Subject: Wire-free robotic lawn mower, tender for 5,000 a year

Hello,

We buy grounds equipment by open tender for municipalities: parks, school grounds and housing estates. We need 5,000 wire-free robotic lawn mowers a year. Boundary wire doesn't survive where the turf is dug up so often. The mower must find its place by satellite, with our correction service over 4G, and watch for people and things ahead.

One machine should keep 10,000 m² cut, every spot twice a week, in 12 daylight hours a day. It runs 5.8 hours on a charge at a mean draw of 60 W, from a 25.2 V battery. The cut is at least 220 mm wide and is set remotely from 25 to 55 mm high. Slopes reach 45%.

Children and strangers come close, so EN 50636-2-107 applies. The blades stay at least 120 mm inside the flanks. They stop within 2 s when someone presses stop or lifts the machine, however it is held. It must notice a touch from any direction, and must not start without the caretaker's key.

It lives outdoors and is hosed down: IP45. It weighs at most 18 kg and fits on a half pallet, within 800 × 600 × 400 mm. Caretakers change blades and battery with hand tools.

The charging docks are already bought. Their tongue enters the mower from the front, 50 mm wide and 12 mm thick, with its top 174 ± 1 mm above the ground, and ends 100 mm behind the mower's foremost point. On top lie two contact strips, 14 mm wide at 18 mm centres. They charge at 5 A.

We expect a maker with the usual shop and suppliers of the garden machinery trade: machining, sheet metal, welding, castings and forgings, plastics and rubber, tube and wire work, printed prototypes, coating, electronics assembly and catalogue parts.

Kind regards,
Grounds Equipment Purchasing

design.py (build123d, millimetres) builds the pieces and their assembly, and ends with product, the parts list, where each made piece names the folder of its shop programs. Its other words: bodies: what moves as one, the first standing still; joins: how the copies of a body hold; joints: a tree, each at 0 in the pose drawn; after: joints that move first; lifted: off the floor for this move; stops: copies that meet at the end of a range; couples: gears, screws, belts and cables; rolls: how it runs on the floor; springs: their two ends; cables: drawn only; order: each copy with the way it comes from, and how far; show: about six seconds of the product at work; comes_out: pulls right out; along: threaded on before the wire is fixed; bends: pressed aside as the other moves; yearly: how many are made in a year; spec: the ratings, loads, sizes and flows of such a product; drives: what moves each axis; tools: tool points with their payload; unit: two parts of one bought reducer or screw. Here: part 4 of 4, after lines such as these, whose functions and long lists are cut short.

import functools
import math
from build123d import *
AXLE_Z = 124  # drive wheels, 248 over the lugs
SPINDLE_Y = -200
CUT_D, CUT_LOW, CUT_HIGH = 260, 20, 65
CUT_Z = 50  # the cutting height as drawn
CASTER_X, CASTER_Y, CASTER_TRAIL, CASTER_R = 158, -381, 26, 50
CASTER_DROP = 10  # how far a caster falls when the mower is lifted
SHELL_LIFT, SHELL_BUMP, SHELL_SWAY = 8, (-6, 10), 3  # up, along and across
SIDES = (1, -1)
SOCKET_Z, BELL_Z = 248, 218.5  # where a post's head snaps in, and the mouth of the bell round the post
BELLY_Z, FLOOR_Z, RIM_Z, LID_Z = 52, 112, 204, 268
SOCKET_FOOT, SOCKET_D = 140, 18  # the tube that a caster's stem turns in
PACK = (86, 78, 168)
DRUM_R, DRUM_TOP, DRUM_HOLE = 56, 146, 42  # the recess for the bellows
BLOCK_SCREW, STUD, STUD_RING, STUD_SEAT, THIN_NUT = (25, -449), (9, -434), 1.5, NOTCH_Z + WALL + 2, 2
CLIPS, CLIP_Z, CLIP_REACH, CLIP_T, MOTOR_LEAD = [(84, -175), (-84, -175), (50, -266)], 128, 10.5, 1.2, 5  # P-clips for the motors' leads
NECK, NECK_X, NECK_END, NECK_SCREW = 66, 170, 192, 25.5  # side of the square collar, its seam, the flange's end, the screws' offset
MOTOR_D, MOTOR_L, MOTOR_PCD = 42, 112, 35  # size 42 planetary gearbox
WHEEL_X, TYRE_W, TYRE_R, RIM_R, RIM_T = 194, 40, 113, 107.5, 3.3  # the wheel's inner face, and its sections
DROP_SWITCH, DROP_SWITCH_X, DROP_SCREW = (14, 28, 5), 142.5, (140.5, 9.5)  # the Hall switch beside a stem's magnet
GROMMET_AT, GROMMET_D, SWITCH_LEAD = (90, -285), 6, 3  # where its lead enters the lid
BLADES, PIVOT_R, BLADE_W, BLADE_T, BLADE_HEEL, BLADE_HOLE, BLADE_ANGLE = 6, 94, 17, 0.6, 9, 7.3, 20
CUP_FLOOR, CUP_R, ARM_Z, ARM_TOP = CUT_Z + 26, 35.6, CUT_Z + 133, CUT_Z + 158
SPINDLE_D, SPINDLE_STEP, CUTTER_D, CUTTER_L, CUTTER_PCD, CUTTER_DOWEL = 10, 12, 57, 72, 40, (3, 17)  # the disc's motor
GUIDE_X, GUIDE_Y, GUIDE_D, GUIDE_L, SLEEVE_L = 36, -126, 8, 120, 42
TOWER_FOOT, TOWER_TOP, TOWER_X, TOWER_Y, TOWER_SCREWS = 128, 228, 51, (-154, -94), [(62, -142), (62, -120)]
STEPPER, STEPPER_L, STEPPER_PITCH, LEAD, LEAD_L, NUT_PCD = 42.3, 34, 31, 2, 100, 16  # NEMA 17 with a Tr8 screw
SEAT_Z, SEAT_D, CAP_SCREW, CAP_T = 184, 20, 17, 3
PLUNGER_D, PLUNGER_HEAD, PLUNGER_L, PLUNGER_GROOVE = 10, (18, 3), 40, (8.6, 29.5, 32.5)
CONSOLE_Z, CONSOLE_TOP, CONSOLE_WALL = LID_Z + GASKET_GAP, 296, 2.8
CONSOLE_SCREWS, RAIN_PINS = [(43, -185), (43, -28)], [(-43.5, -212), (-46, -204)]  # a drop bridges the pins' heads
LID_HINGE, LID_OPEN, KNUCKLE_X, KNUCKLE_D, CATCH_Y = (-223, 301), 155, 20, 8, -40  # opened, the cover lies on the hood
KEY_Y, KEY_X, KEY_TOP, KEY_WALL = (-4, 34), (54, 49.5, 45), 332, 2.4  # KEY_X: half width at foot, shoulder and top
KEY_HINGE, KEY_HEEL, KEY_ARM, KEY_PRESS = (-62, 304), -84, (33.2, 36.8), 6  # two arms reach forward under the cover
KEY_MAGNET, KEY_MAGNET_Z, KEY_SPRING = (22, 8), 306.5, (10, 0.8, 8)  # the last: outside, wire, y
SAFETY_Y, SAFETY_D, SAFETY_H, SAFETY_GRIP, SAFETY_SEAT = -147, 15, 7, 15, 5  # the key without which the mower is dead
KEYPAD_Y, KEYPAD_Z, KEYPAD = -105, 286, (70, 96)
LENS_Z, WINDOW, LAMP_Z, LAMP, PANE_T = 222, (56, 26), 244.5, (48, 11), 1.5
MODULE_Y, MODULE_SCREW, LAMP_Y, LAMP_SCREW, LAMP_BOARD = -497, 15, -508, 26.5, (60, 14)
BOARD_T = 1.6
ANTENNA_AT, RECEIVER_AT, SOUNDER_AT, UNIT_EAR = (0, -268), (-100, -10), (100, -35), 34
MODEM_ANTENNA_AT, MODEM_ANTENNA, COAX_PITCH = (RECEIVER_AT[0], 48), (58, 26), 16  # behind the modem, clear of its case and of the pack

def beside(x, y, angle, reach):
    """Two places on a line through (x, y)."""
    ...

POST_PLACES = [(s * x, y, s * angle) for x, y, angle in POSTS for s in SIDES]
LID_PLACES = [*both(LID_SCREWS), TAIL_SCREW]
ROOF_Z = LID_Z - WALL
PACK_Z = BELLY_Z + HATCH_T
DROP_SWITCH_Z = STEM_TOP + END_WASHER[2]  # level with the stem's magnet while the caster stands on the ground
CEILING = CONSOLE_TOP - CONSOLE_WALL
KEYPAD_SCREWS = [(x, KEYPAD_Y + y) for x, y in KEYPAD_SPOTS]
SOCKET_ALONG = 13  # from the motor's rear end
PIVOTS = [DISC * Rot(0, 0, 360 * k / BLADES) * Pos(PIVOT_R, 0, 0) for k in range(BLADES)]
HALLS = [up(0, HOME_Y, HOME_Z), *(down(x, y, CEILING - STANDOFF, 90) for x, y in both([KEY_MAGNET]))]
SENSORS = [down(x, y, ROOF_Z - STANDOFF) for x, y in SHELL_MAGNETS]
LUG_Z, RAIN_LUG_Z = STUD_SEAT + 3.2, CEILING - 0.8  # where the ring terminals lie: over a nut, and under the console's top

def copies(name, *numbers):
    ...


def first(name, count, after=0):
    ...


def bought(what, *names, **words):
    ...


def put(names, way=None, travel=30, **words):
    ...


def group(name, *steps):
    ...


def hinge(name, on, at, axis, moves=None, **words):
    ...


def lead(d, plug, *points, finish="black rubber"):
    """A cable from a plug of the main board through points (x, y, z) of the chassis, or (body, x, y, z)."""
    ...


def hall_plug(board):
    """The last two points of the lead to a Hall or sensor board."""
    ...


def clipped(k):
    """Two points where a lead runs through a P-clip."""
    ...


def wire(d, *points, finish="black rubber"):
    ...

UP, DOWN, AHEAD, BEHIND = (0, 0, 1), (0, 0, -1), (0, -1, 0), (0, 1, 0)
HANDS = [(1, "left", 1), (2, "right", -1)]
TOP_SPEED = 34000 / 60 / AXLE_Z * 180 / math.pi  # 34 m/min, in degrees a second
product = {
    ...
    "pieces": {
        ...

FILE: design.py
        **bought("piezo sounder 5 V 0.1 W", "Sounder", material="ABS", finish="black plastic", grams=12),
        **bought("snap-in membrane vent 12 mm, IP67", "Vent", material="PA6", finish="white plastic", grams=1),
        **bought("global shutter HDR camera module with vision processor, 5 V 3 W", "Camera module", material="aluminium", finish="black plastic", grams=35),
        **bought("strengthened glass pane 56 x 26 x 1.5", "Camera window", material="glass", finish="clear", grams=5.4),
    },
    "bodies": {
        "chassis": ["Lower chassis-1"],
        **{f"{hand} wheel": [f"{name}-{n}" for name in ("Wheel", "Tyre", "Wheel hub", "Wheel washer", "Wheel screw", "Wheel cover", "Gearmotor shaft", "Axle bearing inner")] for n, hand, _ in HANDS},
        **{f"{hand} caster": [*(f"{name}-{n}" for name in ("Caster rod", "Caster spacer", "Stem washer", "Stem magnet", "Stem screw", "Axle end washer", "Axle screw")),
                              *first("Caster collar", 2, 2 * n - 2), *first("Caster bearing inner", 2, 2 * n - 2)] for n, hand, _ in HANDS},
        **{f"{hand} caster wheel": [copy for name in ("Caster half", "Caster screw", "Caster bearing outer") for copy in first(name, 2, 2 * n - 2)] for n, hand, _ in HANDS},
        "carrier": ["Motor cup-1", "Bellows retainer-1", "Disc motor-1", "Lead nut-1", "Home magnet-1", "Motor O-ring-1", "Bellows tie-1", *first("Disc motor screw", 2), *first("Cup screw", 2), *first("Lead nut screw", 2)],
        "lead screw": ["Lead screw-1"],
        "disc": ["Disc-1", "Disc hub-1", "Hub key-1", "Hub washer-1", "Hub screw-1", "Disc motor shaft-1", "Disc clamp-1", *first("Disc screw", 3), *first("Pivot nut", BLADES), *first("Blade washer", BLADES), *first("Blade screw", BLADES)],
        **{f"blade {n}": [f"Blade-{n}"] for n in range(1, BLADES + 1)},
        "shell": ["Lower shell-1", "Hood-1", "Bumper-1", "Left trim-1", "Right trim-1", *first("Hood screw", 6), *first("Trim screw", 6), *first("Bumper screw", 6), *first("Shell magnet", 2), *first("Magnet screw", 2)],
        "posts": first("Post plunger", 4) + first("Post stem", 4) + first("Post tie", 4),
        "console cover": ["Console cover-1", "Catch magnet-2"],
        "stop key": ["Stop key-1", *first("Key magnet", 2)],
        "safety key": ["Safety key-1", "Safety magnet-1"],
    },
    "joins": [
        *([f"{a}-{n}", f"{b}-{n}", how] for n in (1, 2) for a, b, how in (
            ("Tyre", "Wheel", "overmould"), ("Wheel cover", "Wheel", "snap"), ("Axle bearing outer", "Motor flange", "press"),
            ("Axle bearing inner", "Gearmotor shaft", "press"), ("Shaft seal", "Motor flange", "press"))),
        *([f"Caster collar-{n}", f"Caster rod-{(n + 1) // 2}", "weld"] for n in range(1, 5)),
        *([f"Caster bearing outer-{n}", f"Caster half-{n}", "press"] for n in range(1, 5)),
        *([name, "Lower chassis-1", "press"] for name in first("Stem bush", 4)),
        *([name, "Upper chassis-1", "snap"] for name in first("Grommet", 2)),
        ["Home magnet-1", "Motor cup-1", "glue"], ["Catch magnet-1", "Console-1", "glue"], ["Catch magnet-2", "Console cover-1", "glue"], ["Safety magnet-1", "Safety key-1", "glue"],
        *([name, "Console-1", "press"] for name in first("Cover pin", 2) + first("Key pin", 2)),
        *([name, "Stop key-1", "glue"] for name in first("Key magnet", 2)),
        *([f"Post stem-{n}", f"Post plunger-{n}", "snap"] for n in range(1, 5)),
        *([f"Post tie-{n}", f"Post stem-{n}", "clamp"] for n in range(1, 5)),
        ["Bellows-1", "Lower chassis-1", "snap"], ["Bellows ring-1", "Bellows-1", "snap"],  # and the tie clamps its cuff on the cup
        ["Battery pad-1", "Battery-1", "glue"], ["Vent-1", "Upper chassis-1", "snap"],
        ["Camera window-1", "Camera housing-1", "glue"], ["Lamp lens-1", "Camera housing-1", "glue"],
    ],
    "joints": [
        *(hinge(f"{hand} wheel", "chassis", (s * WHEEL_X, 0, AXLE_Z), (1, 0, 0)) for _, hand, s in HANDS),
        # A caster swivels in its bushes, and falls in them as soon as the ground no longer holds it up
        *({"name": f"{hand} caster", "type": "turn-slide", "on": "chassis", "moves": f"{hand} caster", "at": [s * CASTER_X, CASTER_Y, SOCKET_FOOT], "axis": list(UP),
           "range": {"slide": [-CASTER_DROP, 0]}, "lifted": True} for _, hand, s in HANDS),
        *(hinge(f"{hand} caster wheel", f"{hand} caster", (s * CASTER_X, CASTER_Y + CASTER_TRAIL, CASTER_R), (1, 0, 0)) for _, hand, s in HANDS),
        {"name": "cutting height", "type": "slide", "on": "chassis", "moves": "carrier", "at": [0, GUIDE_Y, ARM_Z], "axis": list(UP), "range": [CUT_LOW - CUT_Z, CUT_HIGH - CUT_Z]},
        hinge("lead screw", "chassis", (0, GUIDE_Y, TOWER_TOP), UP),
        hinge("disc", "carrier", (0, SPINDLE_Y, CUT_Z), UP),
        *(hinge(f"blade {n}", "disc", place.position, UP) for n, place in enumerate(PIVOTS, 1)),
        {"name": "shell lift", "type": "slide", "on": "chassis", "moves": "posts", "at": [0, SPINDLE_Y, RIM_Z], "axis": list(UP), "range": [0, SHELL_LIFT]},
        # The rubber stems let the shell give way sideways too, until its bells meet the posts; only its way fore and aft is a joint
        {"name": "shell bump", "type": "slide", "on": "posts", "moves": "shell", "at": [0, SPINDLE_Y, SOCKET_Z], "axis": list(BEHIND), "range": list(SHELL_BUMP)},
        hinge("console cover", "chassis", (0, *LID_HINGE), (1, 0, 0), range=[0, LID_OPEN], holds_by="hand"),  # two magnets keep it shut
        hinge("stop key", "chassis", (0, *KEY_HINGE), (-1, 0, 0), range=[0, KEY_PRESS]),
        {"name": "safety key", "type": "slide", "on": "chassis", "moves": "safety key", "at": [0, SAFETY_Y, CONSOLE_TOP], "axis": list(UP), "range": [0, 20], "comes_out": True, "after": {"console cover": 90}},
    ],
    "stops": [
        {"joint": "cutting height", "at": CUT_LOW - CUT_Z, "between": ["Motor cup-1", "Lower chassis-1"]}, {"joint": "cutting height", "at": CUT_HIGH - CUT_Z, "between": ["Motor cup-1", "Height tower-1"]},
        *({"joint": "shell bump", "at": at, "between": ["Lower shell-1", "Post stem-1"]} for at in SHELL_BUMP),
        *({"joint": f"{hand} caster.slide", "at": at, "between": pair} for n, hand, _ in HANDS
          for at, pair in ((0, [f"Caster collar-{2 * n - 1}", f"Stem bush-{2 * n - 1}"]), (-CASTER_DROP, [f"Stem washer-{n}", f"Stem bush-{2 * n}"]))),
        {"joint": "shell lift", "at": 0, "between": ["Post plunger-1", "Lower chassis-1"]}, {"joint": "shell lift", "at": SHELL_LIFT, "between": ["Post plunger-1", "Post cap-1"]},
        {"joint": "console cover", "at": 0, "between": ["Console cover-1", "Console-1"]}, {"joint": "console cover", "at": LID_OPEN, "between": ["Console cover-1", "Hood-1"]},
        *({"joint": "stop key", "at": at, "between": ["Stop key-1", "Console-1"]} for at in (0, KEY_PRESS)), {"joint": "safety key", "at": 0, "between": ["Safety key-1", "Console-1"]},
    ],
    "couples": [{"follows": "lead screw", "drive": "cutting height", "ratio": -360 / LEAD, "between": ["Lead screw-1", "Lead nut-1"], "unit": True}],
    "drives": [
        *({"joint": f"{hand} wheel", "by": [f"Gearmotor-{n}", f"Gearmotor shaft-{n}"], "rated": 6, "peak": 15, "speed": round(TOP_SPEED)} for n, hand, _ in HANDS),
        {"joint": "disc", "by": ["Disc motor-1", "Disc motor shaft-1"], "rated": 0.4, "peak": 0.64, "speed": 2400 * 6},
        {"joint": "cutting height", "by": ["Height motor-1", "Lead screw-1"], "rated": 60, "peak": 120, "speed": 3, "brake": True},
    ],
    "tools": [{"on": "Disc-1", "at": [0, SPINDLE_Y, CUT_Z], "payload_kg": 0}],
    "rolls": {"along": list(AHEAD), "wheels": [*([f"{hand} wheel", f"Tyre-{n}"] for n, hand, _ in HANDS), *([f"{hand} caster wheel", *first("Caster half", 2, 2 * n - 2)] for n, hand, _ in HANDS)]},
    "bends": [[stem, "Lower shell-1"] for stem in first("Post stem", 4)],
    "springs": [
        *({"copy": f"Post spring-{n}", "from": ["posts", [x, y, SEAT_Z + PLUNGER_HEAD[1]]], "to": ["chassis", [x, y, RIM_Z]]} for n, (x, y, _) in enumerate(POST_PLACES, 1)),
        {"copy": "Key spring-1", "from": ["chassis", [0, KEY_SPRING[2], CONSOLE_TOP]], "to": ["stop key", [0, KEY_SPRING[2], KEY_TOP - KEY_WALL]]},
        {"copy": "Bellows-1", "from": ["carrier", [0, SPINDLE_Y, CUP_FLOOR]], "to": ["chassis", [0, SPINDLE_Y, DRUM_TOP + 3]]},  # a seal that folds
    ],
    # Supply: the pack gives 25.2 V (29.4 V full), 25 A at most, through three contacts a pole and a 25 A blade fuse in a holder.
    # Main switch: the safety key's magnet closes a reed switch on the keypad board. Without it the logic has no supply and the drive relay is open.
    # Rails: 25.2 V, 19.5 A at most, from the 30 A drive relay for the four motor drivers; 5 V, 2 A from the step-down converter for camera, receiver,
    #   lamp, sounder and the motors' Hall sensors; 3.3 V, 0.3 A for controller, inertial unit, keypad, stop latch and all magnet sensors.
    #   With the relay open, a diode leads what pushed or rolling wheels generate back into the pack, so the drivers' rail stays under 31 V.
    # Charging: 5 A from the contacts through a fuse, a shunt, a switch and an ideal diode. The controller reads the dock's voltage, the current and the pack's thermistor.
    # Left and right wheel: a three-phase driver each, 2.1 A rated and limited to 5.3 A; one lead each, with three phases and three Hall signals.
    #   A shunt in each one's supply tells the controller of a wheel that is held, as when the tail meets something.
    # Cutting height: the stepper driver, 1 A a phase, woken by a line of its own and only to move; the Tr8 x 2 screw holds without current. Its zero is the Hall board on "home".
    # Stop: either of the key's Hall boards, "stop A" and "stop B", or both casters' drop switches for 0.1 s, clear a latch. It opens the drive relay and brakes
    #   the three motors, whatever the controller does, and only the keypad's start key sets it again. Each of these sensors reads low when tripped or cut off.
    # Shell: a three-axis sensor board under each of the hood's magnets. A bump leans the field, a lift only weakens it; the rest value is learnt at each start.
    # Keypad, rain electrodes, camera, lamp, receiver and sounder: the plugs of those names. Coaxial leads join the receiver and modem to both antennas.
    # The tub's leads hang in loops in the front bay, so that they are plugged with the lid 150 above the rim; the pack's lead follows it out of its hatch.
    "cables": [
        lead(7, "battery", (86, -332, 206), (86, -200, 200), (88, -110, 194), (102, -52, 176), (128, -4, 166), (124, 42, 186), (90, 52, 218), (64, 22, 228), (59, -10, 240), (40, -25, 251), (22, -25, 230),
             (22, -25, PACK_Z + PACK[2] - 12), finish="red rubber"),
        *(lead(MOTOR_LEAD, f"{hand} wheel", (s * 64, -342, 208), (s * 64, -392, 184), (s * 68, -398, 146), (s * 76, -350, 134), (s * 84, -270, 136), (s * 84, -210, 132), *clipped(n - 1),
               (s * 84, -130, 136), (s * 78, -84, 138), (s * 71, -46, 126), *((s * (NECK_X - MOTOR_L + SOCKET_ALONG), y - MOTOR_D / 2, AXLE_Z) for y in (-6, 5))) for n, hand, s in HANDS),
        lead(MOTOR_LEAD, "disc", (22, -340, 206), (34, -386, 184), (42, -390, 148), (48, -346, 138), (50, -296, 134), *clipped(2), (52, -242, 150), (48, -234, 190), (36, -226, 236), (15, -214, 248),
             ("carrier", 2, -206, 224), ("carrier", 0, -206, 190), ("carrier", 0, -206, CUP_FLOOR + 3 + CUTTER_L)),
        lead(3, "height", (-30, -340, 200), (-34, -356, 160), (-42, -318, 150), (-50, -270, 196), (-60, -200, 228), (-58, -110, 246), (-20, -82, 255), (0, -94, TOWER_TOP + 28), (0, GUIDE_Y + 15, TOWER_TOP + 28)),
        lead(3.2, "home", (-90, -356, 204), (-90, -396, 172), (-92, -370, 150), (-94, -300, 160), (-95, -200, 160), (-92, -100, 150), (-64, -84, 128), (-44, -99, 122), (-31, -101, 124), (-25, -101, 136), (-18, -100, 146), *hall_plug(HALLS[0])),
        lead(3.2, "rear sensor", (-66, -326, 224), (20, -290, 222), (70, -200, 245), (104, -80, 230), (112, -10, 228), (100, 14, 234), *hall_plug(SENSORS[1])),
        lead(3.2, "front sensor", (-35, -430, 228), (0, -434, 234), *hall_plug(SENSORS[0])),
        *(lead(SWITCH_LEAD, f"{hand} caster", *via, (s * (GROMMET_AT[0] - 2), GROMMET_AT[1] - 8, 234), *((s * GROMMET_AT[0], GROMMET_AT[1], z) for z in (ROOF_Z - 8, LID_Z + 5)), (s * 99, -291, 284), (s * 110, -308, 272),
               (s * 114, -350, 244), (s * 120, -376, 222), *((s * (DROP_SWITCH_X - DROP_SWITCH[0] / 2 - out), CASTER_Y, DROP_SWITCH_Z + DROP_SWITCH[2] / 2) for out in (5, 0)))
          for (_, hand, s), via in zip(HANDS, ([(-40, -396, 218), (40, -350, 222)], [(-82, -350, 214)]))),
        lead(3.2, "stop A", (-60, -320, 226), (-28, -240, 242), (-14, -204, 254), (8, -182, 262), (14, -160, 275), (15, -40, 274), (15, 6, 272), *hall_plug(HALLS[1])),
        lead(3.2, "stop B", (-68, -320, 220), (-36, -240, 242), (-24, -204, 254), (-12, -182, 262), (-18, -160, 275), (-27, -40, 274), (-29, 6, 272), *hall_plug(HALLS[2])),
        lead(3, "keypad", (-72, -350, 218), (-46, -240, 238), (-26, -198, 250), (-4, -180, 260), (0, -160, 274), (0, KEYPAD_Y - 40, 278), (0, KEYPAD_Y - 40, KEYPAD_Z - BOARD_T)),
        *(lead(1.2, "rain", (-10 - 2 * k, -380, 224), (-14 - 2 * k, -300, 224), (-20 - 2 * k, -230, 250), (2 * k - 19, -172, 260), (2 * k - 19, -178, 275), (x + 32, y + 8, 287), (x + 20, y, CEILING - 1.6), (x + 8, y, CEILING - 1.6))
          for k, (x, y) in enumerate(RAIN_PINS)),
        lead(3, "camera", (-24, -440, 224), (-3, -455, 229), (-3, -470, 229), (-3, MODULE_Y + 12, 229)),
        lead(2, "lamp", (-14, -440, 232), (3, -455, 236), (3, -474, 237), (0, -495, LAMP_Z), (0, LAMP_Y + BOARD_T, LAMP_Z), finish="red rubber"),
        lead(2.5, "receiver", (0, -380, 214), (-72, -290, 214), (-80, -150, 240), (-100, -60, 250), (-100, RECEIVER_AT[1] - 22, 252)),
        lead(1.6, "sounder", (50, -380, 226), (76, -290, 228), (84, -150, 244), (100, -80, 251), (100, SOUNDER_AT[1] - 21, 252)),
        *(lead(2.6, "charge", (84 + 2 * s, -404, 190), (60, -412 + 2 * s, 128), (20 + 8 * s, -396, 132), (s * STUD[0], -392, 186), (s * STUD[0], -410, LUG_Z + 2.3), (s * STUD[0], STUD[1] + 8, LUG_Z + 2.3), finish=colour)
          for s, colour in zip(SIDES, ("red rubber", "black rubber"))),
        wire(1.8, (-20, ANTENNA_AT[1] + 28, 257), (-40, -220, 256), (-90, -120, 254), (-112, -60, 252), (-112, RECEIVER_AT[1] - 22, 252)),
        *(wire(1.2, (x, y - MODEM_ANTENNA[1] / 2, 258.5), (x, y - 17, 258.5), (x, RECEIVER_AT[1] + 26, 252), (x, RECEIVER_AT[1] + 22, 252)) for x, y in beside(*MODEM_ANTENNA_AT, 0, COAX_PITCH / 2)),
    ],
    "order": [
        put("Lower chassis-1"),
        put(copies("Stem bush", 1, 3), DOWN, 20), put(copies("Stem bush", 2, 4), UP, 20),
        group("block", put("Charging block-1"), put(first("Contact nut", 2), DOWN, 15), put(first("Charging contact", 2), DOWN, 30), put(first("Contact stud", 2), DOWN, 40), put(first("Stud O-ring", 2), UP, 20)),
        put("@block", DOWN, 110), put(first("Block screw", 2), DOWN, 100),
        put(first("Stud nut", 2), UP), put(first("Ring terminal", 2), UP), put(first("Terminal nut", 2), UP),
        *(step for n, hand, s in HANDS for step in (
            group(f"{hand} drive", put(f"Motor flange-{n}"), put(f"Flange O-ring-{n}", (-s, 0, 0), 12), put([f"Axle bearing outer-{n}", f"Axle bearing inner-{n}"], (s, 0, 0), 35),
                  put([f"Gearmotor-{n}", f"Gearmotor shaft-{n}"], (-s, 0, 0), 55),  # pressed in against a tube on the bearing's inner ring, through the seal's empty seat
                  put(first("Gearmotor screw", 4, 4 * n - 4), (s, 0, 0)),  # the bearing has lined the gearbox up
                  put(f"Shaft seal-{n}", (s, 0, 0), 45)),  # over a sleeve on the shaft's hexagon
            put(f"@{hand} drive", (s, 0, 0), 140), put(first("Flange screw", 4, 4 * n - 4), (s, 0, 0)))),
        put(first("Cable clip", len(CLIPS)), UP, 100), put(first("Clip screw", len(CLIPS)), UP, 100),
        put("Bellows-1", DOWN, 60), put("Bellows ring-1", UP, 70), put(first("Guide rod", 2), UP, 100), put("Hall board-1", UP, 100), put(first("Hall board screw", 2), UP, 100),
        group("cup", put("Motor cup-1"), put("Home magnet-1", DOWN, 10), put("Motor O-ring-1", UP, 130), put(["Disc motor-1", "Disc motor shaft-1"], UP, 170), put(first("Cup screw", 2), DOWN)),
        group("cutting unit", put("Height tower-1"), put(["Height motor-1", "Lead screw-1", "Lead nut-1"], UP, 115), put(first("Height motor screw", 4), DOWN, 100),
              put("@cup", DOWN, 100), put(first("Lead nut screw", 2), DOWN, 70)),
        put("@cutting unit", UP, 190), put(first("Tower screw", 4), UP, 140),
        put("Bellows tie-1", in_place="tied"), put("Bellows retainer-1", DOWN), put(first("Disc motor screw", 2), DOWN),
        put("Hub key-1", AHEAD, 10), put("Disc hub-1", DOWN), put("Hub washer-1", DOWN, 10), put("Hub screw-1", DOWN, 20),
        group("stop key", put("Stop key-1"), put(first("Key magnet", 2), DOWN, 10)),
        group("safety key", put("Safety key-1"), put("Safety magnet-1", DOWN, 10)),
        group("cover", put("Console cover-1"), put("Catch magnet-2", DOWN, 10)),
        group("console", put("Console-1"), put("Catch magnet-1", UP, 10), put("Keymat-1", DOWN, 35), put("Keypad board-1", DOWN), put(first("Keypad screw", len(KEYPAD_SCREWS)), DOWN), put(copies("Hall board", 2, 3), DOWN),
              put(first("Hall board screw", 4, 2), DOWN), put(first("Rain electrode", 2), UP, 20), put(first("Rain terminal", 2), DOWN), put(first("Rain nut", 2), DOWN),
              put("Key spring-1", UP, 20), put("@stop key", UP, 45), *(put(f"Key pin-{n}", (s, 0, 0), 35) for n, _, s in HANDS), put("@safety key", UP, 20),
              put("@cover", UP, 30), *(put(f"Cover pin-{n}", (s, 0, 0), 35) for n, _, s in HANDS)),
        group("camera", put("Camera housing-1"), put("Camera window-1", AHEAD, 10), put("Lamp lens-1", AHEAD, 10), put("Lamp board-1", BEHIND, 45), put("Camera module-1", BEHIND, 45), put(first("Camera board screw", 4), BEHIND, 45)),
        group("vent", put("Vent-1"), put("Vent O-ring-1", DOWN, 10)),
        group("lid", put("Upper chassis-1"), put("@vent", UP, 15), put("Console gasket-1", UP, 10), put("@console", UP, 15), put(first("Console screw", 4), DOWN, 80),
              put(["Satellite antenna-1", "Receiver and modem-1", "Sounder-1", "Main board-1", *first("Sensor board", 2)], DOWN, 70),
              put([*first("Module screw", 6), *first("Main board screw", 6), *first("Sensor board screw", 4)], DOWN, 70),
              put("Modem antenna-1", DOWN, 70), put(first("Module screw", 2, 6), DOWN, 70),
              put(first("Grommet", 2), UP, 10), put(first("Drop switch", 2), UP, 20), put(first("Drop switch screw", 4), UP, 60),
              put("Camera gasket-1", AHEAD, 15), put("@camera", AHEAD, 20), put(first("Camera screw", 4), AHEAD, 50)),
        put("Cord seal-1", UP, 70), put("@lid", UP, 70), put(first("Lid screw", len(LID_PLACES)), UP, 80),
        group("pack", put("Battery-1"), put("Battery pad-1", UP, 10)), put("@pack", DOWN, 190), put(first("Hatch gasket", 2), DOWN, 20), put(first("Hatch", 2), DOWN, 20), put(first("Hatch screw", 8), DOWN, 25),
        put(first("Post plunger", 4), UP, 90), put(first("Post spring", 4), UP, 90), put(first("Post cap", 4), UP, 80), put(first("Cap screw", 8), UP, 80), put(first("Post stem", 4), UP, 60),
        put(first("Post tie", 4), in_place="tied"),
        put("Handle-1", BEHIND, 40), put(first("Tail screw", 2), DOWN, 150), put(first("Tie screw", 2), BEHIND, 50),
        put("Tail frame-1", BEHIND, 90), put(first("Tail screw", 2, 2), DOWN, 150), put(first("Tie screw", 2, 2), BEHIND, 90),
        *(step for n, hand, s in HANDS for step in (
            group(f"{hand} caster wheel", put(f"Caster half-{2 * n - 1}"), put([f"Caster bearing outer-{2 * n - 1}", f"Caster bearing inner-{2 * n - 1}"], (1, 0, 0), 25), put(f"Caster spacer-{n}", (-1, 0, 0), 20),
                  put(f"Caster half-{2 * n}", (-1, 0, 0), 15), put(f"Caster screw-{2 * n - 1}", (1, 0, 0), 40), put(f"Caster screw-{2 * n}", (-1, 0, 0), 40),
                  put([f"Caster bearing outer-{2 * n}", f"Caster bearing inner-{2 * n}"], (-1, 0, 0), 25)),
            group(f"{hand} caster", put(f"Caster rod-{n}"), put(f"Caster collar-{2 * n - 1}", UP, 90), put(f"Caster collar-{2 * n}", (1, 0, 0), 45), put(f"@{hand} caster wheel", (1, 0, 0), 55),
                  put(f"Axle end washer-{n}", (1, 0, 0), 15), put(f"Axle screw-{n}", (1, 0, 0), 25)),
            put(f"@{hand} caster", DOWN, 100), put(f"Stem washer-{n}", UP, 10), put(f"Stem magnet-{n}", UP, 10), put(f"Stem screw-{n}", UP, 20),
            group(f"{hand} wheel", put(f"Wheel-{n}"), put(f"Tyre-{n}", in_place="poured")),  # moulded over the rim
            put(f"Wheel hub-{n}", (s, 0, 0), 30), put(f"@{hand} wheel", (s, 0, 0), 30), put(f"Wheel washer-{n}", (s, 0, 0), 35), put(f"Wheel screw-{n}", (s, 0, 0), 50), put(f"Wheel cover-{n}", (s, 0, 0), 20))),
        put("Guard-1", DOWN, 80), put(first("Guard screw", 4), DOWN, 80),
        group("disc", put("Disc-1"), put(first("Blade", BLADES), UP, 10), put(first("Pivot nut", BLADES), UP, 10), put(first("Blade washer", BLADES), DOWN, 10), put(first("Blade screw", BLADES), DOWN, 15)),
        put("@disc", DOWN, 30), put("Disc clamp-1", DOWN, 10), put(first("Disc screw", 3), DOWN, 20),
        group("hood", put("Hood-1"), put(first("Shell magnet", 2), DOWN, 20), put(first("Magnet screw", 2), DOWN, 20)),
        group("shell", put("Lower shell-1"), put("Left trim-1", (1, 0, 0), 60), put("Right trim-1", (-1, 0, 0), 60), put(first("Trim screw", 3), (-1, 0, 0), 25), put(first("Trim screw", 3, 3), (1, 0, 0), 25),
              put("Bumper-1", DOWN, 60), put(first("Bumper screw", 6), DOWN, 50)),
        put("@shell", path=[[0, 0, 48], [0, -9, 0], [0, 0, 240]]),  # the stems' heads are drawn through from above, before the hood covers them
        put("@hood", UP, 170), put(first("Hood screw", 6), DOWN, 220),
    ],
    "show": [
        {"light": True, "move": {"cutting height": CUT_HIGH - CUT_Z, "console cover": 70}, "seconds": 0.8},
        {"move": {"console cover": 0, "cutting height": CUT_LOW + 10 - CUT_Z, "disc": 720}, "seconds": 1.2},
        {"move": {"roll": 700, "disc": 4320}, "seconds": 2.5, "steady": True},
        {"move": {"shell bump": SHELL_BUMP[1], "disc": 4680}, "seconds": 0.3},
        {"move": {"shell bump": 0, "shell lift": SHELL_LIFT, "left caster.turn": 60, "right caster.turn": 60, "disc": 5040}, "seconds": 0.6},
        {"move": {"shell lift": 0, "left caster.turn": 0, "right caster.turn": 0, "stop key": KEY_PRESS, "cutting height": 0, "disc": 5400}, "seconds": 0.8},
    ],
    "spec": {"size": [542, 713, 332], "grams": 14700, "volts": 25.2, "watts": 60, "ip": 45, "run_hours": 5.8},
}
